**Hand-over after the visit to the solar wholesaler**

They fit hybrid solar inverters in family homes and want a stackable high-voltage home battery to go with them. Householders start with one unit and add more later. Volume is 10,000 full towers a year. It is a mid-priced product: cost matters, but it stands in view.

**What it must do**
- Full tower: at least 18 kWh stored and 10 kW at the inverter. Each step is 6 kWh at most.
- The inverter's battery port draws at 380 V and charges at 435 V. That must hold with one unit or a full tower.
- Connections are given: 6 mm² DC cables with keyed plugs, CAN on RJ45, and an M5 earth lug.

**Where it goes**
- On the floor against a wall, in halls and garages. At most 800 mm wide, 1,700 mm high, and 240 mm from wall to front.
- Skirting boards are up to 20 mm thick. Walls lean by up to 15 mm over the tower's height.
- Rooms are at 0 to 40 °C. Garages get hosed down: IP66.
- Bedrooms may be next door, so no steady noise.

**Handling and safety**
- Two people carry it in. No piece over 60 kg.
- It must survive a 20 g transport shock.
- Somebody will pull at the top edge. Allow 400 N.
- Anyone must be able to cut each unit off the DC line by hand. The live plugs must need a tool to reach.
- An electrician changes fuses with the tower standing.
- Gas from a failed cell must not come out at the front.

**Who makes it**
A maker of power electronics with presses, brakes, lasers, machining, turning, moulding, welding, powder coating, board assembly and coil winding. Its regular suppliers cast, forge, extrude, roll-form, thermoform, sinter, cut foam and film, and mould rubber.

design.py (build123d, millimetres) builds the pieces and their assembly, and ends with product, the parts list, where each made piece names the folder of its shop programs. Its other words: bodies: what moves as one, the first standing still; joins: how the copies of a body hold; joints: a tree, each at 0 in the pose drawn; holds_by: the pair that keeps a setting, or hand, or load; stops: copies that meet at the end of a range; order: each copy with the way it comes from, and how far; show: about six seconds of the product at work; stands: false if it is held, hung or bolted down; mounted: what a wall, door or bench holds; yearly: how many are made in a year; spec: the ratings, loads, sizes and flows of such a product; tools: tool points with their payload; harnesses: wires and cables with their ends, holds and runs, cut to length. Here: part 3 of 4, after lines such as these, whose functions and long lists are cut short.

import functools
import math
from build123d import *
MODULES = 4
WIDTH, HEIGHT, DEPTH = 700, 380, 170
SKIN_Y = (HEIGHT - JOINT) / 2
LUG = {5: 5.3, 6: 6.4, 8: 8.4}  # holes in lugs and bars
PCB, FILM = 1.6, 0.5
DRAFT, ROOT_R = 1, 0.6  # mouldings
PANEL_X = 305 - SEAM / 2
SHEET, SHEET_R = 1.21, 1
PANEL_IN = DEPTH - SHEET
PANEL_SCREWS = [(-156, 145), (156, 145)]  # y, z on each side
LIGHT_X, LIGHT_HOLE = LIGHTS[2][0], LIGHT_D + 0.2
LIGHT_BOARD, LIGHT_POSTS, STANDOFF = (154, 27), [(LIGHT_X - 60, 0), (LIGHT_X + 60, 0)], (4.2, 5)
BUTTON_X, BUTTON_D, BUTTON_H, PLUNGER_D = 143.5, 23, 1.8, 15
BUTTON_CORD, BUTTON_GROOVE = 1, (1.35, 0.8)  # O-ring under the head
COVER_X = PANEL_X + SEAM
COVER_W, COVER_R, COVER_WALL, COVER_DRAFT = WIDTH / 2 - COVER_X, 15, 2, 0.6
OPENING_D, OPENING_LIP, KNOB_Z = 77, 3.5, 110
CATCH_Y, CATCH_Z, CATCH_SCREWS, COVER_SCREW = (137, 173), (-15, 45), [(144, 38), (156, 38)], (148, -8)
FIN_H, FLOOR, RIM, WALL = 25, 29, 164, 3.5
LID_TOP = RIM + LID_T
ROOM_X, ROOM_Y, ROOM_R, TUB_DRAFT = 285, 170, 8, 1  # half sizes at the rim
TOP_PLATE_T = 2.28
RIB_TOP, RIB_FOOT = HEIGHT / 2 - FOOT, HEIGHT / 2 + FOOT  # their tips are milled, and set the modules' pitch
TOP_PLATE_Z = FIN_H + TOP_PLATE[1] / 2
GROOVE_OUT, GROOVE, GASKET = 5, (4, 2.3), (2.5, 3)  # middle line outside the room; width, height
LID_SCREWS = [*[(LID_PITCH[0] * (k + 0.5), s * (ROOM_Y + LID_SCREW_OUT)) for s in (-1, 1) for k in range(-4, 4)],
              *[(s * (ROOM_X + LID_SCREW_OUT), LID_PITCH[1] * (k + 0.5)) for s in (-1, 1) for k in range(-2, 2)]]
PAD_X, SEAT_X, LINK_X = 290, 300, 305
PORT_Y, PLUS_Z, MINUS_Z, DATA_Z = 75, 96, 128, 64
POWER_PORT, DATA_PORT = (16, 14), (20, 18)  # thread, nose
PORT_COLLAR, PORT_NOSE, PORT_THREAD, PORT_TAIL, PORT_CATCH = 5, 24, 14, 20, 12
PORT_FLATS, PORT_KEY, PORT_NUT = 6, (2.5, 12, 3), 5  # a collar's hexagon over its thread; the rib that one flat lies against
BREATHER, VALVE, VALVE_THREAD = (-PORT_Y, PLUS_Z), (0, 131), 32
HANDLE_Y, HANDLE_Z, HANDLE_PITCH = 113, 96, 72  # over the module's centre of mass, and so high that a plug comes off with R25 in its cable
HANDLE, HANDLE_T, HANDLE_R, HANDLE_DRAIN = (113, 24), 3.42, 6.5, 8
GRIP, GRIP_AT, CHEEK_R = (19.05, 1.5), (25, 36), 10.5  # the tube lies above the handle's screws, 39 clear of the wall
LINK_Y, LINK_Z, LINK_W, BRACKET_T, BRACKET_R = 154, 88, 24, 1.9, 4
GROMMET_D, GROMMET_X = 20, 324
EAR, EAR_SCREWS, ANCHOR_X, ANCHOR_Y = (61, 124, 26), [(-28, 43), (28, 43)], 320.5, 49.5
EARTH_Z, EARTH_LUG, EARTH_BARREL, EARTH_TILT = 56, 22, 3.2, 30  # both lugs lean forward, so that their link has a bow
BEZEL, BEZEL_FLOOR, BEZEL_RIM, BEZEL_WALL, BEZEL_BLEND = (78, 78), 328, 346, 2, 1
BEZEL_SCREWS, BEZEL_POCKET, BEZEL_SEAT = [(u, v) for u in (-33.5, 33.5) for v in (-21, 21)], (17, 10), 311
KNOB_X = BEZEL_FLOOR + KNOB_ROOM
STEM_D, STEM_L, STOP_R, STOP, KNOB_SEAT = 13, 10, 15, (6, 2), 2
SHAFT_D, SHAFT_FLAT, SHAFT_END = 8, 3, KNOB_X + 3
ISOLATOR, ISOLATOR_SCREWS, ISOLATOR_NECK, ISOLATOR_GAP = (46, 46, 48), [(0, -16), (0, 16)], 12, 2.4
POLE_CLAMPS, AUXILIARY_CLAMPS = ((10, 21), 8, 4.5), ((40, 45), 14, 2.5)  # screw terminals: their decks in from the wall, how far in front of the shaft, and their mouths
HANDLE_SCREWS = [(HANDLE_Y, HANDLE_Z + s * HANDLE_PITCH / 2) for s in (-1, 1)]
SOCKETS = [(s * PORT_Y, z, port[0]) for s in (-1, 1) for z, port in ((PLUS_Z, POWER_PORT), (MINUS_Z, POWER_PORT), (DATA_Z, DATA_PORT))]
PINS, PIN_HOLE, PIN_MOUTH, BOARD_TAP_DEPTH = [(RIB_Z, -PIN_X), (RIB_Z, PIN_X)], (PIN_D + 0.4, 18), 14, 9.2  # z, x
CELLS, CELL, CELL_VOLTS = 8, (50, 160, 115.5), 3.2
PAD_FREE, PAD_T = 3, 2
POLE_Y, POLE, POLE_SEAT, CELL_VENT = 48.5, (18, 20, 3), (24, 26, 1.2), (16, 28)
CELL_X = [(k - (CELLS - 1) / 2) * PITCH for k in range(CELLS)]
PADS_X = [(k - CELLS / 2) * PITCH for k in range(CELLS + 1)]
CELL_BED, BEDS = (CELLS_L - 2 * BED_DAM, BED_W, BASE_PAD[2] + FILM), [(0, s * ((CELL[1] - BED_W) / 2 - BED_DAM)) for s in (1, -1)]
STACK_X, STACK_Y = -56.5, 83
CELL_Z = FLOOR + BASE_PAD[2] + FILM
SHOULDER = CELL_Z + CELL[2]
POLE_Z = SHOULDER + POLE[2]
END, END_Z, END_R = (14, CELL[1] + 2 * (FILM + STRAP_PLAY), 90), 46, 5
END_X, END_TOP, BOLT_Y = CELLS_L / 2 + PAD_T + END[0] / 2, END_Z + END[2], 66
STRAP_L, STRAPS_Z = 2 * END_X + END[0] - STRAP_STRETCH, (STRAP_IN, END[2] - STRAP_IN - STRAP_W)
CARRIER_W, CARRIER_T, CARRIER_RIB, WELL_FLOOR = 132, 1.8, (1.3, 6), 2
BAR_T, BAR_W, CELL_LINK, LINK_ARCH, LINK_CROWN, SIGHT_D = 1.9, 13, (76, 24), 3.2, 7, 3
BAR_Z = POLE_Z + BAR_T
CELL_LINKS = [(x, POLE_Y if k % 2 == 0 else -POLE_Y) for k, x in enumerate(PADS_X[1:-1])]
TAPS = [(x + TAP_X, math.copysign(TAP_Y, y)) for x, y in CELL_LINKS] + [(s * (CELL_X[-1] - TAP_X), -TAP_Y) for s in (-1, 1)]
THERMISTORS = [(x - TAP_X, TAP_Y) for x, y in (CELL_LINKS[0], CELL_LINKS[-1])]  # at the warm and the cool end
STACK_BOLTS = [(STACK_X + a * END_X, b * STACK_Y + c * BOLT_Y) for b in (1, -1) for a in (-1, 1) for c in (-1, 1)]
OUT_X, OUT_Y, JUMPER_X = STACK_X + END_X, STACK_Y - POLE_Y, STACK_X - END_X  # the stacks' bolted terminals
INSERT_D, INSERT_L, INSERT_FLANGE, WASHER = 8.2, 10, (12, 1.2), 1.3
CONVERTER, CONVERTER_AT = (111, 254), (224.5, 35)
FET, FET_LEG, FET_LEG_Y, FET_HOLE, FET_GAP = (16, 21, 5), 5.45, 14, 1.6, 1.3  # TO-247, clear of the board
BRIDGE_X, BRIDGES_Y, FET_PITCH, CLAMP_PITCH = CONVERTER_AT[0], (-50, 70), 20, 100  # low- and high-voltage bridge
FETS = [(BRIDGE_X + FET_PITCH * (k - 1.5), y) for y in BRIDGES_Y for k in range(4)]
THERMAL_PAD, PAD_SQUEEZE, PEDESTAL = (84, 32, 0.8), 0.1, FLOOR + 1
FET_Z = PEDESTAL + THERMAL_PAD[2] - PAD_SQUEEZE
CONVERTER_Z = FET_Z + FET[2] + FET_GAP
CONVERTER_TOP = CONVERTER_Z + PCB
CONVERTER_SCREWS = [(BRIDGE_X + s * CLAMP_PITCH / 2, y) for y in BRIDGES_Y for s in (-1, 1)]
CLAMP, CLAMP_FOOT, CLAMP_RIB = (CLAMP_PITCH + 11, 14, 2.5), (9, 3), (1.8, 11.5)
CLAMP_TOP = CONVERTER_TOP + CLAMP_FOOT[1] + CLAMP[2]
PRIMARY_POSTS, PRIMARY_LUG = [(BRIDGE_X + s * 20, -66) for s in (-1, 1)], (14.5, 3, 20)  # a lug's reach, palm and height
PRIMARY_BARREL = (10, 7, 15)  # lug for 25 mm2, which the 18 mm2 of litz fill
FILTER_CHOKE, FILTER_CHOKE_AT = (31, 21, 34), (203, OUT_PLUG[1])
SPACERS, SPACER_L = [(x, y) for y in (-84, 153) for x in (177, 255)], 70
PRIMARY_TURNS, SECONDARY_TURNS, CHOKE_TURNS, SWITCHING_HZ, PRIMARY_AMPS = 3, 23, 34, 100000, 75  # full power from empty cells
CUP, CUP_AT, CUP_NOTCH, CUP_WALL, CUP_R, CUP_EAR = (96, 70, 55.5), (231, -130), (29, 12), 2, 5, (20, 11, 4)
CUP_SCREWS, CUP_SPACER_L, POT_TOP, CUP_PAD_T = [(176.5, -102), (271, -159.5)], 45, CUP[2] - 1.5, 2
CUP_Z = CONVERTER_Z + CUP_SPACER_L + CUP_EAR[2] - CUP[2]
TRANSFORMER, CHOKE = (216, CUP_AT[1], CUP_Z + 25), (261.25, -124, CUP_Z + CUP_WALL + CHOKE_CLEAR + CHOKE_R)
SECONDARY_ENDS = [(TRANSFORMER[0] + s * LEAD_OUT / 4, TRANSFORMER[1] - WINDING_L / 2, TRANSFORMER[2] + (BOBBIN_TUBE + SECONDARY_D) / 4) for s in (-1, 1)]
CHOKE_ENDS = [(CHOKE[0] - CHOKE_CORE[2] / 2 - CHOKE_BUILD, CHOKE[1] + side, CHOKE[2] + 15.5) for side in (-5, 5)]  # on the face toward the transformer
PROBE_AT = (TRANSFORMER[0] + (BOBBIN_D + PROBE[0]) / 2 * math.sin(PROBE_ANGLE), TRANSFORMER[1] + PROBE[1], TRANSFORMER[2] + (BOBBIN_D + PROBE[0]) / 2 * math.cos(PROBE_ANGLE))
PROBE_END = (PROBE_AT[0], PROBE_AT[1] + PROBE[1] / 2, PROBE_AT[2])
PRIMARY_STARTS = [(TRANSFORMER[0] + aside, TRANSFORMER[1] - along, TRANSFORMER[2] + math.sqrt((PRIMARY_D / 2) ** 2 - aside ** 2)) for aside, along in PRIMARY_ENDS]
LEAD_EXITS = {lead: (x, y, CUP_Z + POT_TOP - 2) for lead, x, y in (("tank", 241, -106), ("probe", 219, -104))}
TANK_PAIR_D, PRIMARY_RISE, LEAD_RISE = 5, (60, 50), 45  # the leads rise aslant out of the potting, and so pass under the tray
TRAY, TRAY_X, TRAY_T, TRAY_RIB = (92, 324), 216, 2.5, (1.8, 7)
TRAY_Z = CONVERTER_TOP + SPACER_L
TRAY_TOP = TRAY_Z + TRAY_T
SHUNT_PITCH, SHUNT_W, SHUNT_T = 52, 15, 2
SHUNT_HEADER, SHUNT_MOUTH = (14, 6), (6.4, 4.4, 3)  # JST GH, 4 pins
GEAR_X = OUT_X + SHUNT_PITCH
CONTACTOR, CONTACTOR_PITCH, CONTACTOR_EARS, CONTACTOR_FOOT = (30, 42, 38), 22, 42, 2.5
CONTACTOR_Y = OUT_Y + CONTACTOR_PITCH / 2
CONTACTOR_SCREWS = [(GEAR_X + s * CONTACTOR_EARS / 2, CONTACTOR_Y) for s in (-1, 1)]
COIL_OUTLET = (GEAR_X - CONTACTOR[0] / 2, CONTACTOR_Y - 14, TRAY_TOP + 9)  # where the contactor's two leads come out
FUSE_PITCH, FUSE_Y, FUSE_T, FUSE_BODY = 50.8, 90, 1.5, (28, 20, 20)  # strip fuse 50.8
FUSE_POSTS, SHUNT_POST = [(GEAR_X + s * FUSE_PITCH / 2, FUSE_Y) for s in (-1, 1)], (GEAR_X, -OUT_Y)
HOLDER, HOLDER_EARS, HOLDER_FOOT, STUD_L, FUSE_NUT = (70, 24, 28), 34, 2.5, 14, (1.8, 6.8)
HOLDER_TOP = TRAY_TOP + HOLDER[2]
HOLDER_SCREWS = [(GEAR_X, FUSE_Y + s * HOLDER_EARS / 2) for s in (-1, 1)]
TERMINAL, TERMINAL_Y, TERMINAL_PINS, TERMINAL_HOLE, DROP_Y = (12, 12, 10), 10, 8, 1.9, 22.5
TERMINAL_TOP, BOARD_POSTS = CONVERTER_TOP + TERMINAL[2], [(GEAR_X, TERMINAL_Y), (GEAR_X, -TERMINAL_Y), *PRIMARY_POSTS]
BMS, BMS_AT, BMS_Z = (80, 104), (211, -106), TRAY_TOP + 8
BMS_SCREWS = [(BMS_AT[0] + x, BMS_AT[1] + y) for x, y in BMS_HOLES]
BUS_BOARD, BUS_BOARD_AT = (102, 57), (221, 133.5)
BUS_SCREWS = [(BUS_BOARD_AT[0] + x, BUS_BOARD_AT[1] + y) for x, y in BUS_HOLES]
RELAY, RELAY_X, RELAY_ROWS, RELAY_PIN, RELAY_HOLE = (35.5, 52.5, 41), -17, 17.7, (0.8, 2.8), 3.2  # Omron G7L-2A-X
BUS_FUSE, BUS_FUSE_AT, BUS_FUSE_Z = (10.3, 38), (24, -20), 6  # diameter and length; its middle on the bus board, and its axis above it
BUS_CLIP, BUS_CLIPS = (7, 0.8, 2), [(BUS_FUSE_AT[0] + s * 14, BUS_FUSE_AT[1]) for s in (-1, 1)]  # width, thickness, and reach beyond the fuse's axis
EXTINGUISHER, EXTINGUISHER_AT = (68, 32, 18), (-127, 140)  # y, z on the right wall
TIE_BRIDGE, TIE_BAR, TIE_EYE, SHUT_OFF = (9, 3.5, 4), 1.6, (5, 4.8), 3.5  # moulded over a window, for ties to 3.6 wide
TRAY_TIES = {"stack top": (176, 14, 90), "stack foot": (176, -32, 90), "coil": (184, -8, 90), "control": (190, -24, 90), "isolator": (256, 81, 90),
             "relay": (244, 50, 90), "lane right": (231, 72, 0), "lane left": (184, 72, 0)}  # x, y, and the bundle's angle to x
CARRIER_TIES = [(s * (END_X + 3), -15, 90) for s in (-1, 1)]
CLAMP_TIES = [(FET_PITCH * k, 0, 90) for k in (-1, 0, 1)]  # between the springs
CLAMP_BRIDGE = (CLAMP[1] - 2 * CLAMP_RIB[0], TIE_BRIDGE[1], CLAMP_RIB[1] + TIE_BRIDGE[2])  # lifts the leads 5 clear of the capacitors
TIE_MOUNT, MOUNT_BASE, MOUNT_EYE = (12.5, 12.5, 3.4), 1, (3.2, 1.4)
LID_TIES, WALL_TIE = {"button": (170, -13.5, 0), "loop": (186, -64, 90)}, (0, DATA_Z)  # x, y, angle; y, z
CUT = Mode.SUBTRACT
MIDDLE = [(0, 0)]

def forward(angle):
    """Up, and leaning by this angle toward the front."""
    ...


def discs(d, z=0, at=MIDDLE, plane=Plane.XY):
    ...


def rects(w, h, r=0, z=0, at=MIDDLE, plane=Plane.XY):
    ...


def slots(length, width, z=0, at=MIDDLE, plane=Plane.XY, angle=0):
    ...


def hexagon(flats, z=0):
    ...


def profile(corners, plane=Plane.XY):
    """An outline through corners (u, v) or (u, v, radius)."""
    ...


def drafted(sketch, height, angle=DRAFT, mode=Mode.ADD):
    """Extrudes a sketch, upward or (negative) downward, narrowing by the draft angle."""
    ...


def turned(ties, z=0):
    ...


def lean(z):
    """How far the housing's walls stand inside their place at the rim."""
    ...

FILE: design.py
def make_primary_lug():
    """Angled lug M6, hot crimped on the litz; its barrel stands up at +x."""
    (reach, palm, height), (outside, bore, depth) = PRIMARY_LUG, PRIMARY_BARREL
    with BuildPart() as p:
        extrude(slots(reach + 14, 14, at=[(reach / 2, 0)]), palm)
        extrude(discs(outside, at=[(reach, 0)]), height)
        extrude(discs(bore, height, [(reach, 0)]), -depth, mode=CUT)
        extrude(discs(LUG[6]), palm, mode=CUT)
    return p.part


def make_tie_mount():
    """A bridge on a self-adhesive base; the bundle lies along x."""
    with BuildPart() as p:
        extrude(rects(*TIE_MOUNT[:2], 1), MOUNT_BASE)
        extrude(rects(*TIE_BRIDGE[:2], ROOT_R), TIE_MOUNT[2])
        extrude(rects(MOUNT_EYE[0], TIE_MOUNT[1], z=MOUNT_BASE), MOUNT_EYE[1], mode=CUT)
    return p.part


def make_earth_lug():
    """Ring lug M5 for 6 mm2; its barrel points along +y."""
    with BuildPart() as p:
        extrude(discs(10), 1)
        extrude(rects(5, 14, at=[(0, 7)]), 1)
        extrude(discs(6, 11, [(EARTH_BARREL, 0)], Plane.ZX), EARTH_LUG - 11)
        extrude(discs(LUG[5]), 1, mode=CUT)
    return p.part


# ---------------------------------------------------------------- standard parts
def make_pan_screw(d, length):
    head, high = {2.9: (5.5, 2.4), 3: (5.6, 2.4), 3.5: (6.6, 2.9), 4: (8, 3.1)}[d]
    with BuildPart() as p:
        revolve(profile([(0, -length), (d / 2, -length), (d / 2, 0), (head / 2, 0), (head / 2, high / 2), (0.3 * head, high), (0, high)], Plane.XZ), Axis.Z)
        for w, h in ((d, d / 4), (d / 4, d)):
            extrude(rects(w, h, z=high), -high / 2, mode=CUT)
    return p.part


def make_button_screw(d, length, washer=0):
    """ISO 7380; with a captive conical washer of that thickness, z = 0 is the washer's underside."""
    head, high, key = {4: (7.6, 2.2, 2.5), 5: (9.5, 2.75, 3), 6: (10.5, 3.3, 4)}[d]
    tip, top = washer - length, washer + high
    with BuildPart() as p:
        revolve(profile([(0, tip), (d / 2, tip), (d / 2, washer), (head / 2, washer), (head / 2, washer + 0.3 * high), (0.45 * d, top), (0, top)], Plane.XZ), Axis.Z)
        extrude(hexagon(key, top), -0.6 * high, mode=CUT)
        if washer:
            extrude(discs(2 * d + 0.5), washer)
    return p.part


def make_top_screw():
    """Holds the top plate, in a pin's thread."""
    with BuildPart() as p:
        drafted(discs(12), 1, 30)
        extrude(discs(6), -12)
        extrude(hexagon(3, 1), -2.5, mode=CUT)
    return p.part


def make_stack_bolt():
    with BuildPart() as p:
        extrude(discs(10), 6)
        extrude(discs(6), -100)
        extrude(hexagon(5, 6), -3.3, mode=CUT)
    return p.part


def make_insert():
    """The bars are clamped against its flange, not against plastic. Its knurl of 8.7, which melts in, is left off"""
    flange, t = INSERT_FLANGE
    with BuildPart() as p:
        extrude(discs(flange), -t)
        drafted(discs(INSERT_D, -t), t - INSERT_L, DRAFT / 2)
        extrude(discs(6), -INSERT_L, mode=CUT)
    return p.part


def make_fuse_holder():
    """Strip holder 50.8; the fuse's body lies in the recess between the studs."""
    with BuildPart() as p:
        extrude(rects(*HOLDER[:2], 3), HOLDER[2])
        extrude(rects(FUSE_BODY[0] + 2, HOLDER[1], z=HOLDER[2]), -FUSE_BODY[2] / 2, mode=CUT)
        extrude(slots(HOLDER_EARS + 10, 10, angle=90), HOLDER_FOOT)
        extrude(discs(4, at=[(0, s * HOLDER_EARS / 2) for s in (-1, 1)]), HOLDER_FOOT, mode=CUT)
        extrude(discs(8, HOLDER[2], [(s * FUSE_PITCH / 2, 0) for s in (-1, 1)]), STUD_L)
    return p.part


def make_fuse_nut():
    washer, nut = FUSE_NUT
    with BuildPart() as p:
        extrude(discs(16.5), washer)
        extrude(hexagon(13, washer), nut)
        extrude(discs(8), STUD_L, mode=CUT)
    return p.part


def make_standoff():
    with BuildPart() as p:
        extrude(discs(STANDOFF[0]), STANDOFF[1])
        extrude(discs(3), STANDOFF[1], mode=CUT)
    return p.part


def make_spacer(length):
    with BuildPart() as p:
        extrude(hexagon(7), length)
        extrude(discs(4), -8)
        extrude(discs(4, length), -10, mode=CUT)
    return p.part


# ---------------------------------------------------------------- places
ISOLATOR_X = ROOM_X - lean(KNOB_Z - 4)  # drawn square; screwed tight, the isolator leans with the drafted wall
HALF_TURN = Rot(0, 0, 180)
BOTH = (Pos(), HALF_TURN)
FRAMES = [Pos(0, DEPTH, RIB_FOOT + m * HEIGHT) * Rot(90, 0, 0) for m in range(MODULES)]
STACKS = [Pos(STACK_X, STACK_Y), Pos(STACK_X, -STACK_Y) * HALF_TURN]


def flat(points, z):
    return [Pos(x, y, z) for x, y in points]


def right(x, y, z):
    return Pos(x, y, z) * Rot(0, 90, 0)


def left(x, y, z):
    return HALF_TURN * right(x, -y, z)


def sides(x, points):
    return [side(x, y, z) for side in (right, left) for y, z in points]


def upright_sides(x, y, z):
    return [Pos(0, 0, z) * Rot(0, turn, 0) * right(x, y, 0) for turn in (0, 180)]


def on_wall(y, z):
    """On the inside of the right wall."""
    return Pos(ROOM_X - lean(z), y, z) * Rot(0, TUB_DRAFT - 90, 90)


def stacked(places):
    return [stack * place for stack in STACKS for place in places]


def upper_port(z):
    return right(PAD_X, PORT_Y, z)


def lower_port(z):
    return right(PAD_X, -PORT_Y, z) * HALF_TURN

def layout(m):
    """Where the copies of each piece lie in module m, counted from the floor."""
    above, below = m < MODULES - 1, m > 0  # whether another module stands there
    coil = Pos(*TRANSFORMER) * Rot(90, 0, 0)
    choke = Pos(*CHOKE) * Rot(0, 90, 0)
    cell_middle = CELL_Z + CELL[2] / 2
    used = [upper_port] * above + [lower_port] * below
    spare = [upper_port] * (not above) + [lower_port] * (not below)
    earths = [right(LINK_X, LINK_Y, EARTH_Z) * Rot(0, 0, EARTH_TILT)] * above + [right(LINK_X, -LINK_Y, EARTH_Z) * Rot(0, 0, 180 - EARTH_TILT)] * below
    pins = [Pos(x, RIB_TOP, z) * Rot(-90, 0, 0) for z, x in PINS]
    grip = (SEAT_X + GRIP_AT[1], HANDLE_Y + GRIP_AT[0], HANDLE_Z)
    over = Rot(180, 0, 0)
    nuts = {port: [right(ROOM_X - lean(z - (thread + PORT_FLATS) / math.sqrt(3)), y, z) * over for y, z, thread in SOCKETS if thread == port[0]] for port in (POWER_PORT, DATA_PORT)}
    return {
        "Housing": [Pos()],
        "Lid gasket": [Pos(0, 0, RIM - GROOVE[1])],
        "Lid": [Pos(0, 0, RIM)],
        "Lid liner": [Pos(0, 0, RIM - FILM)],
        "Lid screw": flat(LID_SCREWS, LID_TOP),
        "Light window": [Pos(LIGHT_X, 0, LID_TOP)],
        "Front panel": [Pos(0, 0, DEPTH)],
        "Panel screw": sides(PANEL_X, PANEL_SCREWS),
        "Light bar": [Pos(0, 0, DEPTH)],
        "Light guide": [Pos(LIGHT_X, 0, PANEL_IN)],
        "Standoff": [at * over for at in flat(LIGHT_POSTS, LID_TOP)],
        "Light board": [Pos(LIGHT_X, 0, LID_TOP - STANDOFF[1] - PCB)],
        "Light board screw": [at * over for at in flat(LIGHT_POSTS, LID_TOP - STANDOFF[1] - PCB)],
        "Button": [Pos(BUTTON_X, 0, DEPTH)],
        "Button seal": [Pos(BUTTON_X, 0, LID_TOP + BUTTON_GROOVE[1] / 2)],
        "Button plunger": [Pos(BUTTON_X, 0, DEPTH)],
        "Button nut": [Pos(BUTTON_X, 0, RIM) * over],
        "Right cover": [right(COVER_X, 0, 0)],
        "Left cover": [left(COVER_X, 0, 0)],
        "Cover catch": [side * turn for side in sides(LINK_X, MIDDLE) for turn in (Pos(), Pos(0, 0, BRACKET_T) * over)],
        "Catch screw": sides(LINK_X + BRACKET_T, [(s * y, z) for s in (1, -1) for y, z in CATCH_SCREWS]),
        "Cover screw": [right(LINK_X + BRACKET_T + COVER_WALL, *COVER_SCREW)],
        "Isolator": [right(ISOLATOR_X, 0, KNOB_Z)],
        "Isolator shaft": [right(SHAFT_END, 0, KNOB_Z)],
        "Isolator gasket": [right(ISOLATOR_X - ISOLATOR_GAP, 0, KNOB_Z)],
        "Isolator screw": [right(PAD_X, v, KNOB_Z) for u, v in ISOLATOR_SCREWS],
        "Switch bezel": [right(BEZEL_SEAT, 0, KNOB_Z)],
        "Bezel screw": [right(BEZEL_SEAT + BEZEL_WALL, v, KNOB_Z + u) for u, v in BEZEL_SCREWS],
        "Knob": [right(KNOB_X, 0, KNOB_Z)],
        "Knob screw": [right(SHAFT_END + KNOB_SEAT, 0, KNOB_Z)],
        "Plus socket": [upper_port(PLUS_Z), lower_port(PLUS_Z)],
        "Minus socket": [upper_port(MINUS_Z), lower_port(MINUS_Z)],
        "Data socket": [upper_port(DATA_Z), lower_port(DATA_Z)],
        "Power socket nut": nuts[POWER_PORT],
        "Data socket nut": nuts[DATA_PORT],
        "Breather": [left(PAD_X, *BREATHER)],
        "Relief valve": [left(PAD_X, *VALVE)],
        "Handle": upright_sides(SEAT_X, HANDLE_Y, HANDLE_Z),
        "Handle screw": sides(SEAT_X + HANDLE_T, HANDLE_SCREWS),
        "Handle grip": [Pos(s * grip[0], *grip[1:]) for s in (1, -1)],
        "Wall ear": sides(LINK_X, MIDDLE),
        "Ear screw": sides(LINK_X + BRACKET_T, EAR_SCREWS),
        # Cell stacks: the upper one ends in plus at the right, the lower one in minus
        "Cell": stacked([Pos(x, 0, CELL_Z) * BOTH[k % 2] for k, x in enumerate(CELL_X)]),
        "Cell pad": stacked([right(x - PAD_FREE / 2, 0, cell_middle) for x in PADS_X]),
        "End plate": stacked([turn * Pos(END_X, 0, END_Z) for turn in BOTH]),
        "Side sheet": stacked([turn * Pos(0, CELL[1] / 2, cell_middle) * Rot(-90, 0, 0) for turn in BOTH]),
        "Base sheet": stacked([Pos(0, 0, CELL_Z - FILM)]),
        "Base pad": stacked([Pos(0, 0, FLOOR)]),
        "Cell bed": stacked(flat(BEDS, FLOOR)),
        "Strap": stacked([Pos(0, 0, END_Z + z) for z in STRAPS_Z]),
        "Link carrier": stacked([Pos(0, 0, SHOULDER)]),
        "Carrier insert": stacked([Pos(s * END_X, -POLE_Y, POLE_Z) for s in (1, -1)]),
        "Carrier screw": stacked([Pos(s * END_X, 0, END_TOP + WELL_FLOOR) for s in (1, -1)]),
        "Cell link": stacked(flat(CELL_LINKS, POLE_Z)),
        "End tab": stacked([Pos(-END_X, -POLE_Y, POLE_Z) * HALF_TURN, Pos(END_X, -POLE_Y, POLE_Z)]),
        "Sense board": stacked([Pos(0, 0, BAR_Z - PCB)]),
        "Sense tap": stacked(flat(TAPS, BAR_Z)),
        "Thermistor": stacked(flat(THERMISTORS, BAR_Z)),
        "Stack bolt": flat(STACK_BOLTS, END_TOP),
        # Converter
        "Converter board": [Pos(*CONVERTER_AT, CONVERTER_Z)],
        "Cell side transistor": flat(FETS[:4], FET_Z),
        "Bus side transistor": flat(FETS[4:], FET_Z),
        "Thermal pad": [Pos(BRIDGE_X, y, PEDESTAL) for y in BRIDGES_Y],
        "Board terminal": flat(BOARD_POSTS, CONVERTER_TOP),
        "Filter choke": [Pos(*FILTER_CHOKE_AT, CONVERTER_TOP)],
        "Transistor spring": flat(FETS, FET_Z + FET[2]),
        "Transistor clamp": [Pos(BRIDGE_X, y, CLAMP_TOP - CLAMP[2]) for y in BRIDGES_Y],
        "Converter screw": flat(CONVERTER_SCREWS, CLAMP_TOP),
        "Core half": [coil, coil * over],
        "Bobbin": [coil],
        "Secondary winding": [coil],
        "Winding barrier": [coil],
        "Primary winding": [coil],
        "Winding wrap": [coil],
        "Winding thermistor": [Pos(*PROBE_AT) * Rot(90, 0, 0)],
        "Choke core": [choke],
        "Choke winding": [choke],
        "Choke cradle": [Pos(*CHOKE[:2], CUP_Z + CUP_WALL)],
        "Cup pad": [Pos(*CUP_AT, FLOOR)],
        "Potting cup": [Pos(*CUP_AT, CUP_Z)],
        "Potting": [Pos(*CUP_AT, CUP_Z)],
        "Cup spacer": flat(CUP_SCREWS, CONVERTER_Z),
        "Cup screw": flat(CUP_SCREWS, CUP_Z + CUP[2]),
        "Primary lug": [at * HALF_TURN for at in flat(PRIMARY_POSTS, TERMINAL_TOP)],  # away from the sockets' wires
        "Lug screw": flat(PRIMARY_POSTS, TERMINAL_TOP + PRIMARY_LUG[1]),
        # Switchgear
        "Spacer": flat(SPACERS, CONVERTER_TOP),
        "Gear tray": [Pos(TRAY_X, 0, TRAY_Z)],
        "Tray screw": flat(SPACERS, TRAY_TOP),
        "Fuse holder": [Pos(GEAR_X, FUSE_Y, TRAY_TOP)],
        "Holder screw": flat(HOLDER_SCREWS, TRAY_TOP + HOLDER_FOOT),
        "Shunt insert": [Pos(*SHUNT_POST, BAR_Z)],
        "Contactor": [Pos(GEAR_X, CONTACTOR_Y, TRAY_TOP)],
        "Contactor screw": flat(CONTACTOR_SCREWS, TRAY_TOP + CONTACTOR_FOOT),
        "Extinguisher": [on_wall(*EXTINGUISHER_AT)],
        "BMS board": [Pos(*BMS_AT, BMS_Z)],
        "BMS screw": flat(BMS_SCREWS, BMS_Z + PCB),
        "Bus board": [Pos(*BUS_BOARD_AT, BMS_Z)],
        "Bus relay": [Pos(BUS_BOARD_AT[0] + RELAY_X, BUS_BOARD_AT[1], BMS_Z + PCB)],
        "Bus fuse clip": flat([(BUS_BOARD_AT[0] + x, BUS_BOARD_AT[1] + y) for x, y in BUS_CLIPS], BMS_Z + PCB),
        "Bus fuse": [Pos(BUS_BOARD_AT[0] + BUS_FUSE_AT[0], BUS_BOARD_AT[1] + BUS_FUSE_AT[1], BMS_Z + PCB + BUS_FUSE_Z)],
        "Bus board screw": flat(BUS_SCREWS, BMS_Z + PCB),
        "Tie mount": [on_wall(*WALL_TIE), *[at * over for at in turned(LID_TIES.values(), RIM - FILM)]],
        "Jumper": [Pos(JUMPER_X, 0, BAR_Z)],
        "Plus bar": [Pos(OUT_X, OUT_Y, BAR_Z)],
        "Fuse": [Pos(GEAR_X, FUSE_Y, HOLDER_TOP + BAR_T)],
        "Contactor bar": [Pos(GEAR_X, OUT_Y + CONTACTOR_PITCH, BAR_Z)],
        "Plus drop bar": [Pos(GEAR_X, TERMINAL_Y, TERMINAL_TOP)],
        "Minus drop bar": [Pos(GEAR_X, -TERMINAL_Y, TERMINAL_TOP) * HALF_TURN],
        "Shunt": [Pos(OUT_X + SHUNT_PITCH / 2, -OUT_Y, BAR_Z)],
        "Fuse nut": flat(FUSE_POSTS, HOLDER_TOP + BAR_T + FUSE_T),
        "Post screw": flat([(JUMPER_X, -OUT_Y), (JUMPER_X, OUT_Y), (OUT_X, OUT_Y)], BAR_Z + BAR_T) + [Pos(OUT_X, -OUT_Y, BAR_Z + SHUNT_T), Pos(*SHUNT_POST, BAR_Z + SHUNT_T + BAR_T)],
        "Terminal screw": flat([(GEAR_X, OUT_Y), (GEAR_X, OUT_Y + CONTACTOR_PITCH)], BAR_Z + BAR_T) + flat(BOARD_POSTS[:2], TERMINAL_TOP + BAR_T),
        # Fitted on site
        "Locating pin": pins * above,
        "Top plate": [Pos(0, RIB_TOP, TOP_PLATE_Z) * Rot(-90, 0, 0)] * (not above),
        "Top screw": [at * Pos(0, 0, TOP_PLATE_T) for at in pins] * (not above),
        "Link plate": sides(LINK_X, [(-HEIGHT / 2, LINK_Z)]) * below,
        "Link screw": sides(LINK_X + BRACKET_T, [(-LINK_Y, LINK_Z), (LINK_Y - HEIGHT, LINK_Z)]) * below,
        "Top blank": upright_sides(LINK_X, LINK_Y, LINK_Z) * (not above),
        "Grommet": [Pos(s * GROMMET_X, SKIN_Y, LINK_Z) * Rot(-90, 0, 0) for s in (1, -1)] * (not above),
        "Blank screw": sides(LINK_X + SHEET, [(LINK_Y, LINK_Z)]) * (not above),
        "Earth lug": earths,
        "Earth screw": [at * Pos(0, 0, 1) for at in earths] + [right(LINK_X, LINK_Y, EARTH_Z)] * (not above),  # the top one takes the inverter's earth
        "Plus plug": [port(PLUS_Z) for port in used],
        "Minus plug": [port(MINUS_Z) for port in used],
        "Data plug": [port(DATA_Z) for port in used],
        "Power cap": [port(z) for port in spare for z in (PLUS_Z, MINUS_Z)],
        "Data cap": [upper_port(DATA_Z)] * (not above),
        "Bus terminator": [lower_port(DATA_Z)] * (not below),
    }


LAYOUT = [layout(m) for m in range(MODULES)]


def copies(piece, shape):
    return [frame * place * shape for frame, places in zip(FRAMES, LAYOUT) for place in places[piece]]


def names(m, *pieces):
    """The copies of these pieces in module m."""
    return [f"{piece}-{sum(len(places[piece]) for places in LAYOUT[:m]) + k + 1}" for piece in pieces for k in range(len(LAYOUT[m][piece]))]


def one(m, piece):
    return names(m, piece)[0]


def half(m, k, *pieces):
    """The first or second half of the copies: the upper or lower stack's, or the right or left side's."""
    return [name for piece in pieces for found in [names(m, piece)] for name in found[k * len(found) // 2:(k + 1) * len(found) // 2]]


def point(m, x, y, z):
    """A point of module m in the tower's frame."""
    return [x, DEPTH - z, RIB_FOOT + m * HEIGHT + y]


def way(x, y, z):
    return [x, -z, y]


RIGHT, LEFT, UP, DOWN, FRONT, BACK = way(1, 0, 0), way(-1, 0, 0), way(0, 1, 0), way(0, -1, 0), way(0, 0, 1), way(0, 0, -1)


# ---------------------------------------------------------------- joins
def joins(m):
    def each(piece, host, how):
        return [[name, one(m, host), how] for name in names(m, piece)]

    def pairs(these, those, how):
        return [[a, b, how] for a, b in zip(these, those)]

    found = [
        *each("Lid liner", "Lid", "glue"), *each("Light window", "Lid", "glue"),
        *pairs(names(m, "Grommet"), names(m, "Top blank"), "snap"),  # rubber grooves buttoned over a sheet's edge
        *each("Light bar", "Front panel", "glue"), *each("Light guide", "Front panel", "glue"), *pairs(names(m, "Handle grip"), names(m, "Handle"), "weld"),
        *each("Standoff", "Lid", "press"),  # clinched
        *each("Standoff", "Light window", "glue"),  # the overlay seals their ends
        *each("Right cover", "Front panel", "snap"), *each("Left cover", "Front panel", "snap"),
        *[[cover, catch, "snap"] for k, cover in enumerate(names(m, "Right cover", "Left cover")) for catch in half(m, k, "Cover catch")],
        *each("Cell side transistor", "Converter board", "solder"), *each("Bus side transistor", "Converter board", "solder"),
        *each("Board terminal", "Converter board", "solder"),
        *each("Bus fuse clip", "Bus board", "solder"), *each("Bus fuse clip", "Bus fuse", "snap"),
        *[join for how in ("solder", "glue") for join in each("Filter choke", "Converter board", how) + each("Bus relay", "Bus board", how)],
        *each("Thermal pad", "Housing", "glue"), *each("Cup pad", "Housing", "glue"),  # they cling by their own tack until they are clamped
        *each("Secondary winding", "Bobbin", "glue"), *each("Winding barrier", "Secondary winding", "glue"), *each("Primary winding", "Winding barrier", "glue"),  # varnish
        *each("Winding wrap", "Primary winding", "glue"), *pairs(names(m, "Choke winding"), names(m, "Choke core"), "glue"),
        [*names(m, "Core half"), "glue"], *each("Winding thermistor", "Winding wrap", "glue"), *each("Potting", "Potting cup", "glue"),
        *[join for piece in ("Core half", "Bobbin", "Choke winding", "Choke cradle") for join in each(piece, "Potting", "glue")],
        *each("Base pad", "Housing", "glue"), *each("Cell bed", "Housing", "glue"),
        *each("Shunt insert", "Gear tray", "press"),  # melted in
        *each("Extinguisher", "Housing", "glue"), *pairs(names(m, "Tie mount"), names(m, "Housing", "Lid liner", "Lid liner"), "glue"),
    ]
    for k in (0, 1):
        cells, pads, plates, links, tabs, taps = (half(m, k, piece) for piece in ("Cell", "Cell pad", "End plate", "Cell link", "End tab", "Sense tap"))
        carrier, board = half(m, k, "Link carrier", "Sense board")
        found += pairs(pads, cells + plates[:1], "glue") + pairs(pads, plates[1:] + cells, "glue")
        found += [[sheet, cell, "glue"] for sheet in half(m, k, "Side sheet", "Base sheet") for cell in cells] + [[*half(m, k, "Base pad", "Base sheet"), "glue"]]  # self-adhesive
        found += [[bed, cell, "glue"] for bed in half(m, k, "Cell bed") for cell in cells]
        found += [[strap, plate, "clamp"] for strap in half(m, k, "Strap") for plate in plates]  # a closed hoop, kept taut by the squeezed pads
        found += [[insert, carrier, "press"] for insert in half(m, k, "Carrier insert")]  # melted in
        found += [[board, carrier, "glue"]]  # an elastic bead on each rail
        found += pairs(links, cells, "weld") + pairs(links, cells[1:], "weld") + pairs(tabs, (cells[0], cells[-1]), "weld") + pairs(taps, links + tabs, "weld")  # by laser
        found += [[lead, board, "solder"] for lead in taps + half(m, k, "Thermistor")] + pairs(half(m, k, "Thermistor"), (links[0], links[-1]), "glue")
    sockets = [(name, place) for piece in ("Plus socket", "Minus socket", "Data socket") for name, place in zip(names(m, piece), LAYOUT[m][piece])]
    for piece in LATCHED:
        for name, place in zip(names(m, piece), LAYOUT[m][piece]):
            found += [[name, socket, "snap"] for socket, at in sockets if (at.position - place.position).length < 1]
    return found


LATCHED = ("Plus plug", "Minus plug", "Data plug", "Power cap", "Data cap", "Bus terminator")


# ---------------------------------------------------------------- order of assembly
def put(what, origin=None, travel=30):
    return {"put": what, "from": origin, "travel": travel} if origin else {"put": what}


def built_aside(name, steps, origin, travel):
    return [{"group": name, "steps": steps}, put(["@" + name], origin, travel)]


def stack_steps(m, k):
    def own(*pieces):
        return half(m, k, *pieces)
    ahead, behind, outer, inner = (RIGHT, LEFT, UP, DOWN) if k == 0 else (LEFT, RIGHT, DOWN, UP)
    pads, plates, sheets, straps = own("Cell pad"), own("End plate"), own("Side sheet"), own("Strap")
    row = [name for pair in zip(pads, own("Cell") + plates[:1]) for name in pair]
    return [
        put(plates[1:]), *[put([name], ahead) for name in row], put(sheets[:1], outer), put(sheets[1:], inner),
        put(straps[:1], BACK, 50), put(straps[1:], FRONT, 50),
        *built_aside(f"carrier {m + 1}.{k + 1}", [put(own("Link carrier")), put(own("Carrier insert"), FRONT)], FRONT, 30),
        put(own("Carrier screw"), FRONT, 40), put(own("Cell link", "End tab"), FRONT),
        *built_aside(f"sensing {m + 1}.{k + 1}", [put(own("Sense board")), put(own("Sense tap", "Thermistor"), FRONT)], FRONT, 30),
    ]


def module_steps(m):
    """In the factory, with the housing on its back."""
    def own(*pieces):
        return names(m, *pieces)

    def wound(name):
        return {"put": [name], "in_place": "wound"}

    def from_sides(piece, travel=30):
        return [put(half(m, 0, piece), RIGHT, travel), put(half(m, 1, piece), LEFT, travel)]

    n, cores, mounts = m + 1, own("Core half"), own("Tie mount")
    transformer = [put(own("Bobbin")), *map(wound, own("Secondary winding", "Winding barrier", "Primary winding", "Winding wrap")), put(cores[:1], DOWN), put(cores[1:], UP),
                   put(own("Winding thermistor"), FRONT)]
    converter = [put(own("Converter board")), put(own("Cell side transistor", "Bus side transistor"), BACK), put(own("Board terminal", "Filter choke"), FRONT)]
    magnetics = [put(own("Potting cup")), put(own("Choke cradle"), FRONT, 60), *built_aside(f"transformer {n}", transformer, FRONT, 60),
                 *built_aside(f"choke {n}", [put(own("Choke core")), wound(one(m, "Choke winding"))], FRONT, 60), {"put": own("Potting"), "in_place": "poured"}]
    tray = [put(own("Gear tray")), put(own("Shunt insert"), FRONT), put(own("Contactor", "Fuse holder"), FRONT, 60), put(own("Contactor screw", "Holder screw"), FRONT, 70)]
    lid = [put(own("Lid")), put(own("Standoff"), FRONT), put(own("Light window", "Button seal"), FRONT), put(own("Lid liner"), BACK), put(own("Button", "Button plunger"), FRONT),
           put(own("Button nut") + mounts[1:], BACK), put(own("Light board"), BACK), put(own("Light board screw"), BACK)]
    panel = [put(own("Front panel")), put(own("Light guide"), BACK, 40), put(own("Light bar"), FRONT)]
    steps = [
        put(own("Housing")), put(own("Cup spacer", "Cup pad", "Thermal pad"), FRONT, DEPTH), *built_aside(f"magnetics {n}", magnetics, FRONT, DEPTH), put(own("Cup screw"), FRONT, DEPTH),
        *built_aside(f"converter {n}", converter, FRONT, DEPTH), put(own("Transistor spring"), FRONT, DEPTH), put(own("Transistor clamp"), FRONT, DEPTH),
        put(own("Converter screw", "Spacer"), FRONT, DEPTH), {"put": mounts[:1], "path": [way(-10, 0, 0), way(0, 0, 130)]},
    ]
    for socket, nuts in (("Data socket", own("Data socket nut")), ("Plus socket", own("Power socket nut")[::2]), ("Minus socket", own("Power socket nut")[1::2])):
        steps += [put(own(socket), RIGHT, 70), {"put": nuts, "path": [way(-9, 0, 0), way(-6, 0, 2), way(0, 0, 130)]}]
    steps += [
        put(own("Primary lug"), FRONT, DEPTH), put(own("Lug screw"), FRONT, DEPTH),
        {"group": f"switch {n}", "steps": [put(own("Isolator", "Isolator shaft")), put(own("Isolator gasket"), RIGHT, 60)]},
        {"put": [f"@switch {n}"], "path": [way(-55, 0, 0), way(0, 0, 100)]},
        put(own("Isolator screw"), RIGHT, 70), put(own("Breather", "Relief valve"), LEFT),
        put(own("Base pad"), FRONT, DEPTH), put(own("Base sheet"), FRONT, DEPTH), {"put": own("Cell bed"), "in_place": "poured"},
        *built_aside(f"stack {n}.1", stack_steps(m, 0), FRONT, DEPTH), *built_aside(f"stack {n}.2", stack_steps(m, 1), FRONT, DEPTH),
        put(own("Stack bolt"), FRONT, DEPTH), *built_aside(f"tray {n}", tray, FRONT, 80), put(own("Tray screw", "Extinguisher"), FRONT, 80),
        put(own("BMS board"), FRONT, 80), *built_aside(f"bus gear {n}", [put(own("Bus board")), put(own("Bus relay", "Bus fuse clip"), FRONT), put(own("Bus fuse"), FRONT)], FRONT, 80),
        put(own("BMS screw", "Bus board screw"), FRONT, 80),
        put(own("Plus bar", "Contactor bar", "Plus drop bar", "Shunt"), FRONT, DEPTH), put(own("Minus drop bar", "Fuse", "Jumper"), FRONT, DEPTH),
        put(own("Terminal screw", "Post screw", "Fuse nut"), FRONT, DEPTH), put(own("Lid gasket"), FRONT),
        *built_aside(f"lid {n}", lid, FRONT, 30), put(own("Lid screw"), FRONT), *built_aside(f"panel {n}", panel, FRONT, 40), *from_sides("Panel screw"),
        put(own("Switch bezel"), RIGHT, 60), put(own("Bezel screw", "Knob"), RIGHT, 40), put(own("Knob screw"), RIGHT), *from_sides("Cover catch", 50), *from_sides("Catch screw", 50),
    ]
    for k, side in enumerate((RIGHT, LEFT)):
        steps += built_aside(f"handle {n}.{k + 1}", [put(half(m, k, "Handle")), put(half(m, k, "Handle grip"), side)], side, 50)
    return steps + from_sides("Handle screw", 60)


def tower_steps():
    """On site: stack, link and anchor each module; then earth, plug and cover."""
    def from_sides(m, *pieces):
        return [put(half(m, k, *pieces), side, 60) for k, side in enumerate((RIGHT, LEFT))]
    steps = []
    for m in range(MODULES):
        steps += built_aside(f"module {m + 1}", module_steps(m), UP if m else None, 30)
        over_grips = [{"put": half(m, k, "Link plate", "Top blank"), "path": [way(s * 5, 0, 0), way(0, 10, 0), way(s * 55, 0, 0)]} for k, s in enumerate((1, -1)) if m]
        steps += [put(names(m, "Locating pin", "Top plate"), UP), *from_sides(m, "Wall ear"), *over_grips, *from_sides(m, "Ear screw", "Link screw", "Blank screw")]
    for pieces, side in ((["Grommet", "Top screw"], UP), (["Earth lug"], RIGHT), (["Earth screw"], RIGHT), (LATCHED, RIGHT), (["Right cover"], RIGHT), (["Cover screw"], RIGHT),
                         (["Left cover"], LEFT)):
        steps.append(put([name for m in range(MODULES) for name in names(m, *pieces)], side, 60))
    return steps


# ---------------------------------------------------------------- wiring
# Wire in the sealed room is insulated for 600 V or more and 125 C or more; sleeves are silicone-coated glass, and ties heat-stabilised PA46.
SIGNAL, SUPPLY, BRANCH, TRUNK = "AWG26 PTFE 600 V", "AWG24 PTFE 600 V", "2.5 mm2 PTFE 600 V", "6 mm2 XLPE"
PRIMARY_LITZ, SECONDARY_LITZ, CHOKE_LITZ = "18 mm2 silicone litz", "2.1 mm2 PTFE litz", "2.3 mm2 PTFE litz"
MODULE_AMPS, BUS_AMPS, TANK_AMPS = 7.9, 32, 9.8
CAN, CAN_CONTACTS = [("CANH", "blue", 0.05), ("CANL", "white-blue", 0.05), ("CAN_GND", "orange", 0.05)], ("4", "5", "2")  # RJ45, T568B
DC_CONTACT = {"by": "MC4", "amps": 40, "mm2": 6}  # crimped, with a pin of 4


def harness(m, name, after, ends, holds, runs, **conductors):
    """Places and points are given in the frame of module m."""
    def placed(items):
        return {key: {**item, "at": point(m, *item["at"])} if "at" in item else item for key, item in items.items()}
    runs = [{**found, "via": [point(m, *stop) if isinstance(stop, tuple) else stop for stop in found["via"]]} for found in runs]
    return {"name": f"{name} {m + 1}", "after": after, "ends": placed(ends), "holds": placed(holds), "runs": runs, **conductors}


def run(*via, **more):
    return {"via": via, **more}


def header(board, ref, **more):
    return {"board": board, "ref": ref, **more}


def end(copy, by, at, out, **more):
    return {"on": copy, "by": by, "at": at, "out": out, **more}


def tie(copy, place, z, **more):
    x, y, angle = place
    return {"tie": copy, "at": (x, y, z), "along": UP if angle else RIGHT, **more}


def tray_tie(m, name, d, **more):
    """For a bundle of diameter d."""
    return tie(one(m, "Gear tray"), TRAY_TIES[name], TRAY_TOP + TIE_BRIDGE[2] + d / 2, **more)

def carrier_tie(m, stack, k, d):
    x, y, _ = (STACKS[stack] * turned(CARRIER_TIES)[k]).position
    return tie(names(m, "Link carrier")[stack], (x, y, CARRIER_TIES[k][2]), SHOULDER + CARRIER_T + TIE_BRIDGE[2] + d / 2)


def clamp_tie(m, clamp, k, d, **more):
    x, y, angle = CLAMP_TIES[k]
    return tie(names(m, "Transistor clamp")[clamp], (BRIDGE_X + x, BRIDGES_Y[clamp] + y, angle), CLAMP_TOP + CLAMP_BRIDGE[2] + d / 2, **more)


def spacer_tie(m, k, beside, z):
    return {"tie": names(m, "Spacer")[k], "at": (SPACERS[k][0] + beside[0], SPACERS[k][1] + beside[1], z), "along": FRONT}


def potted(m, lead):
    """Where a lead rises out of the potting, which grips it."""
    potting = one(m, "Potting")
    return {"by": potting, "at": LEAD_EXITS[lead], "along": way(*forward(LEAD_RISE)), "after": potting}


def pin_to_pin(a, b, size, *pins):
    """Each pin's net, colour and amps, or None for one that stays empty."""
    return [[pin[0], f"{a}.{k}", f"{b}.{k}", f"{size} {pin[1]}", pin[2]] for k, pin in enumerate(pins, 1) if pin]


def isolator_end(m, clamps, side, pole=None):
    """Ferrules in the terminals of the upper (1) or lower (-1) face; a terminal takes one wire."""
    decks, ahead, _ = clamps
    deck = sum(decks) / 2 if pole is None else decks[pole]
    return end(one(m, "Isolator"), "ferrule", (ISOLATOR_X - deck, side * ISOLATOR[1] / 2, KNOB_Z + ahead), way(0, side, 0), row=LEFT, pitch=decks[1] - decks[0])


def magnetics_wiring(m):
    """The windings' own sleeved ends, and the thermistor's. They are dressed in the cup; the potting then buries the joint to the choke and grips every lead."""
    converter, cupped, screwed = one(m, "Converter board"), f"@choke {m + 1}", one(m, "Lug screw")
    for k, (leg, start, rise, (post_x, post_y), length) in enumerate(zip("AB", PRIMARY_STARTS, PRIMARY_RISE, PRIMARY_POSTS, (81, 101))):
        barrel, lug = (post_x - PRIMARY_LUG[0], post_y, TERMINAL_TOP + PRIMARY_LUG[2]), names(m, "Primary lug")[k]
        yield harness(m, f"Primary {leg}", cupped,
                      {"coil": end(one(m, "Primary winding"), "lead", start, way(*forward(rise))),
                       "lug": end(names(m, "Board terminal")[2 + k], "ring M6", barrel, FRONT, drawn=lug, after=lug)},
                      {}, [run("coil", length, ((start[0] + barrel[0]) / 2, (start[1] + post_y) / 2, 95), "lug")],
                      wires=pin_to_pin("coil", "lug", PRIMARY_LITZ, (f"NODE_{leg}", "white", PRIMARY_AMPS)))
    yield harness(m, "Probe", cupped,
                  {"bead": end(one(m, "Winding thermistor"), "lead", PROBE_END, UP), "converter": header(converter, "J7", after=screwed)},
                  {"potting": potted(m, "probe"), "clamp": clamp_tie(m, 0, 1, 1.8, after=screwed)},
                  [run("bead", 18, "potting", 71, (218, -93, 91), (218, -74, 73), "clamp", 88, (225, -14, 62), (230, 20, 57), "converter", cover="twisted")],
                  wires=pin_to_pin("bead", "converter", SIGNAL, ("COIL_HEAT", "white", 0.001), ("GND", "black", 0.001)))
    secondary = one(m, "Secondary winding")  # its ends are laid in the bobbin's notch before the barrier is wound over them
    start, finish = (end(secondary, "lead", at, DOWN) for at in SECONDARY_ENDS)
    inlet, outlet = (end(one(m, "Choke winding"), "lead", at, LEFT, after=cupped) for at in CHOKE_ENDS)
    yield harness(m, "Choke link", secondary,
                  {"coil": finish, "joint": {"by": "splice", "at": (241, -146, 74), "along": UP, "after": cupped}, "choke": inlet},
                  {}, [run("coil", 39, (229, -159, 72), "joint", 23, "choke")],
                  wires=[["CHOKE", "coil.1", "joint.1", f"{SECONDARY_LITZ} white", TANK_AMPS], ["CHOKE", "joint.1", "choke.1", f"{CHOKE_LITZ} orange", TANK_AMPS]])
    yield harness(m, "Tank", secondary,
                  {"coil": start, "choke": outlet, "converter": header(converter, "J8", exit=DOWN, keyed="coding key at pin 1", fitted_in_place=True, after=screwed)},
                  {"potting": potted(m, "tank"), "low": clamp_tie(m, 0, 2, 2.6, after=screwed), "high": clamp_tie(m, 1, 2, 2.6, after=screwed)},
                  [run("coil", 82, (220, -159, 76), (230, -152, 79), (235, -136, 78), (237, -120, 77), "potting"), run("choke", 21, "potting"),
                   run("potting", 72, (243, -93, 92), "low", 121, (243, 10, 66), "high", 41, "converter", cover="twisted")],
                  wires=[["TANK", "choke.1", "converter.1", f"{CHOKE_LITZ} orange", TANK_AMPS], ["NODE_D", "coil.1", "converter.2", f"{SECONDARY_LITZ} white", TANK_AMPS]])


def bus_wiring(m):
    """Converter to bus board, and on to the isolator. The tower's current passes from socket to socket; a welded splice under shrink tube taps it for the isolator."""
    bus, screwed = one(m, "Bus board"), one(m, "Bus board screw")
    yield harness(m, "Output", one(m, "Lug screw"),
                  {"converter": header(one(m, "Converter board"), "J9", exit=RIGHT, keyed="coding key at pin 2"),
                   "bus": header(bus, "J2", exit=RIGHT, keyed="coding key at pin 2", after=screwed)},
                  {"spacer": spacer_tie(m, 3, (0, -5), 74)},
                  [run("converter", 30, "spacer"), run("spacer", 85, (255, 148, 86), (280, 146, 100), (280, 146, 142), "bus", dressed=True)],
                  wires=pin_to_pin("converter", "bus", BRANCH, ("LINE_P>FILTER", "red", MODULE_AMPS), ("LINE_N>OUT_N", "black", MODULE_AMPS)))
    yield harness(m, "Isolator", screwed,
                  {"bus": header(bus, "J1", exit=RIGHT, keyed="coding key at pin 1"), "isolator": isolator_end(m, POLE_CLAMPS, 1)},
                  {"tray": tray_tie(m, "isolator", 2.6)},
                  [run("bus", 74, (280, 129, 142), (280, 98, 124), (256, 94, 117), "tray", dressed=True), run("tray", 57, "isolator")],
                  wires=[["LINE_P", "bus.2", "isolator.1", f"{BRANCH} red", MODULE_AMPS], ["OUT_N", "bus.1", "isolator.2", f"{BRANCH} black", MODULE_AMPS]])
    # Plus passes behind the isolator before the tray goes in, and minus in front of it afterwards; the crimped contacts click into the sockets from inside
    trunks = [("Plus", "red", PLUS_Z, (262, 0, 78), one(m, "Isolator screw"), 90, [84, (268, -34, 83), (273, -40, 104)]),
              ("Minus", "black", MINUS_Z, (254, 0, 141), screwed, 88, [65, (263, -39, 129)])]
    for pole, (name, colour, z, splice, after, length, tap) in enumerate(trunks):
        net, sockets = f"TOWER_{name.upper()}", zip(("upper", "lower"), (PORT_Y, -PORT_Y), names(m, f"{name} socket"))
        ends = {key: end(one(m, "Housing"), at=(PAD_X - PORT_TAIL, y, z), out=LEFT, drawn=socket, fitted_in_place=True, **DC_CONTACT) for key, y, socket in sockets}
        yield harness(m, f"{name} trunk", after,
                      {**ends, "splice": {"by": "splice", "at": splice, "along": UP}, "isolator": isolator_end(m, POLE_CLAMPS, -1, pole)},
                      {}, [run("lower", length, "splice", length, "upper"), run("splice", *tap, "isolator")],
                      wires=[*[[net, f"{key}.1", "splice.1", f"{TRUNK} {colour}", BUS_AMPS] for key in ends], [net, "splice.1", "isolator.1", f"{BRANCH} {colour}", MODULE_AMPS]])


def sense_wiring(m):
    """Plugged last, as the stacks' leads bring the BMS its supply."""
    bms, (upper, lower), screwed, bolted = one(m, "BMS board"), names(m, "Sense board"), one(m, "BMS screw"), one(m, "Post screw")
    shared = [("GND", "black", 0.02), ("+3V3", "orange", 0.02), ("BUS_SCL", "yellow", 0.005)]
    wake, alike = ("WAKE", "blue", 0.005), "wired pin to pin, so either end may go in either header"
    yield harness(m, "Upper stack", screwed, {"stack": header(upper, "J11"), "bms": header(bms, "J2", after=bolted)},
                  {"carrier": carrier_tie(m, 0, 1, 3.6), "top": tray_tie(m, "stack top", 3.6), "foot": tray_tie(m, "stack foot", 3.6)},
                  [run("stack", 24, "carrier"), run("carrier", 76, (174, 54, 149), (176, 36, 126), "top", 46, "foot", 75, (175, -54, 130), (175, -73, 143), "bms", cover="sleeve")],
                  wires=pin_to_pin("stack", "bms", SIGNAL, ("PLUS", "red", 0.7), None, *shared, ("BUS_SDA>UPPER_SDA", "white", 0.005), wake, ("LOOP_OUT>SAFE", "violet", 0.01)))
    yield harness(m, "Lower stack", bolted, {"stack": header(lower, "J10", keyed=alike), "bms": header(bms, "J1", keyed=alike)}, {},
                  [run("stack", 68, (165, -89, 156), (175, -108, 150), "bms", cover="sleeve")],
                  wires=pin_to_pin("stack", "bms", SIGNAL, ("MINUS>GND", "brown", 0.7), *shared, ("BUS_SDA>LOWER_SDA", "white", 0.005), wake, ("LOOP_IN>LOOP", "violet", 0.01)))
    under_tab = [(-283, -57, 155), (-283, -47, 146), (-282, -27, 146), (-276, -18, 146)]  # the carrier parts it from the live end tab; then clear of the relief valve
    yield harness(m, "Trip link", one(m, "Stack bolt"), {"lower": header(lower, "J11"), "upper": header(upper, "J10")},
                  {"low": carrier_tie(m, 1, 1, 1.8), "high": carrier_tie(m, 0, 0, 1.8)},
                  [run("lower", 30, "low"), run("low", 151, *under_tab, *[(x, -y, z) for x, y, z in under_tab[::-1]], "high", cover="sleeve", dressed=True), run("high", 20, "upper")],
                  wires=[["LOOP_OUT>LOOP_IN", "lower.8", "upper.7", f"{SIGNAL} violet", 0.01]])
    mouth = (OUT_X + SHUNT_PITCH / 2, -OUT_Y - SHUNT_W / 2, BAR_Z - SHUNT_HEADER[1] / 2)
    yield harness(m, "Shunt", bolted, {"shunt": end(one(m, "Shunt"), "JST GH 4", mouth, DOWN, row=RIGHT), "bms": header(bms, "J5")}, {},
                  [run("shunt", 50, (193, -55, 149), (207, -59, 144), "bms", cover="twisted")],
                  wires=pin_to_pin("shunt", "bms", SIGNAL, ("LOOP_FEED", "grey", 0.01), ("LOOP", "violet", 0.01), ("SHUNT_P", "white", 0.001), ("SHUNT_N", "blue", 0.001)))


def control_wiring(m):
    """Leads that start under the tray are plugged there first, and hang over the housing's rim until the boards are in."""
    bms, bus, converter, screwed, early = (one(m, piece) for piece in ("BMS board", "Bus board", "Converter board", "BMS screw", "Lug screw"))
    yield harness(m, "Control", early, {"converter": header(converter, "J5"), "bms": header(bms, "J6", after=screwed)}, {"tray": tray_tie(m, "control", 3.6, after=screwed)},
                  [run("converter", 101, (199, 2, 85), (203, -4, 110), (195, -12, 120), "tray", 78, (196, -44, 121), (213, -49, 133), (225, -55, 142), "bms", cover="sleeve")],
                  wires=pin_to_pin("bms", "converter", SIGNAL, ("LINK>FEED", "red", 0.6), None, ("RUN", "orange", 0.01), ("TX>RX", "yellow", 0.005), ("RX>TX", "white", 0.005),
                                   ("PERMIT", "violet", 0.01), ("OFFER", "blue", 0.005), None, ("GND>REFERENCE", "black", 0.02)))
    yield harness(m, "Relay", early,
                  {"converter": header(converter, "J6"), "bus": header(bus, "J3", after=screwed), "knob": header(bus, "J4", after=screwed),
                   "isolator": {**isolator_end(m, AUXILIARY_CLAMPS, 1), "after": screwed}},
                  {**{name: tray_tie(m, name, 3.8, after=screwed) for name in ("relay", "lane right", "lane left")}, "fork": {"at": (174, 106, 137), "along": UP}},
                  [run("converter", 89, (250, 30, 66), (243, 31, 92), (244, 31, 110), "relay", 29, "lane right", 48, (GEAR_X, 72, 120), "lane left", 47, (172, 82, 123), "fork", cover="sleeve"),
                   run("isolator", 25, "relay"), run("fork", 22, "knob"), run("fork", 36, (174, 125, 139), "bus")],
                  wires=[*pin_to_pin("converter", "bus", SIGNAL, ("+12V", "red", 0.2), ("RELAY", "yellow", 0.2), ("KNOB", "white", 0.005), ("OFFER", "blue", 0.005), ("GND", "black", 0.2)),
                         *pin_to_pin("knob", "isolator", SUPPLY, ("+12V", "red", 0.2), ("KNOB_ON", "grey", 0.2))])
    yield harness(m, "Coil", screwed, {"contactor": end(one(m, "Contactor"), "lead", COIL_OUTLET, LEFT), "bms": header(bms, "J4")}, {"tray": tray_tie(m, "coil", 2)},
                  [run("contactor", 48, (185, 20, 119), "tray", 70, (185, -32, 125), (195, -52, 138), "bms", cover="twisted")],
                  wires=pin_to_pin("bms", "contactor", SUPPLY, ("+12V", "red", 0.25), ("COIL", "black", 0.25)))
    alike = "all four carry the same nets on the same pins"
    upper, lower = (end(socket, "JST PH 3", (PAD_X - PORT_TAIL, s * PORT_Y, DATA_Z), LEFT, row=way(0, 0, -s), keyed=alike) for s, socket in zip((1, -1), names(m, "Data socket")))
    wall = tuple((on_wall(*WALL_TIE) * Pos(0, 0, TIE_MOUNT[2] + 1)).position)
    yield harness(m, "Data", early,
                  {"upper": upper, "lower": lower, "up": header(bms, "J7", keyed=alike, after=screwed), "down": header(bms, "J8", keyed=alike, after=screwed)},
                  {"wall": {"tie": one(m, "Tie mount"), "at": wall, "along": UP}, "spacer": spacer_tie(m, 1, (5, 0), 78)},
                  [run("upper", 86, (261, 66, 64), (275, 40, 64), "wall", 98, (274, -40, 64), (257, -68, 62), "spacer", 92, (267, -85, 100), (265, -85, 128), (255, -80, 141), "up", cover="twisted"),
                   run("lower", 23, "spacer", 87, (267, -88, 100), (264, -88, 126), (254, -87, 138), "down", cover="twisted")],
                  wires=pin_to_pin("upper", "up", SIGNAL, *CAN) + pin_to_pin("lower", "down", SIGNAL, *CAN))
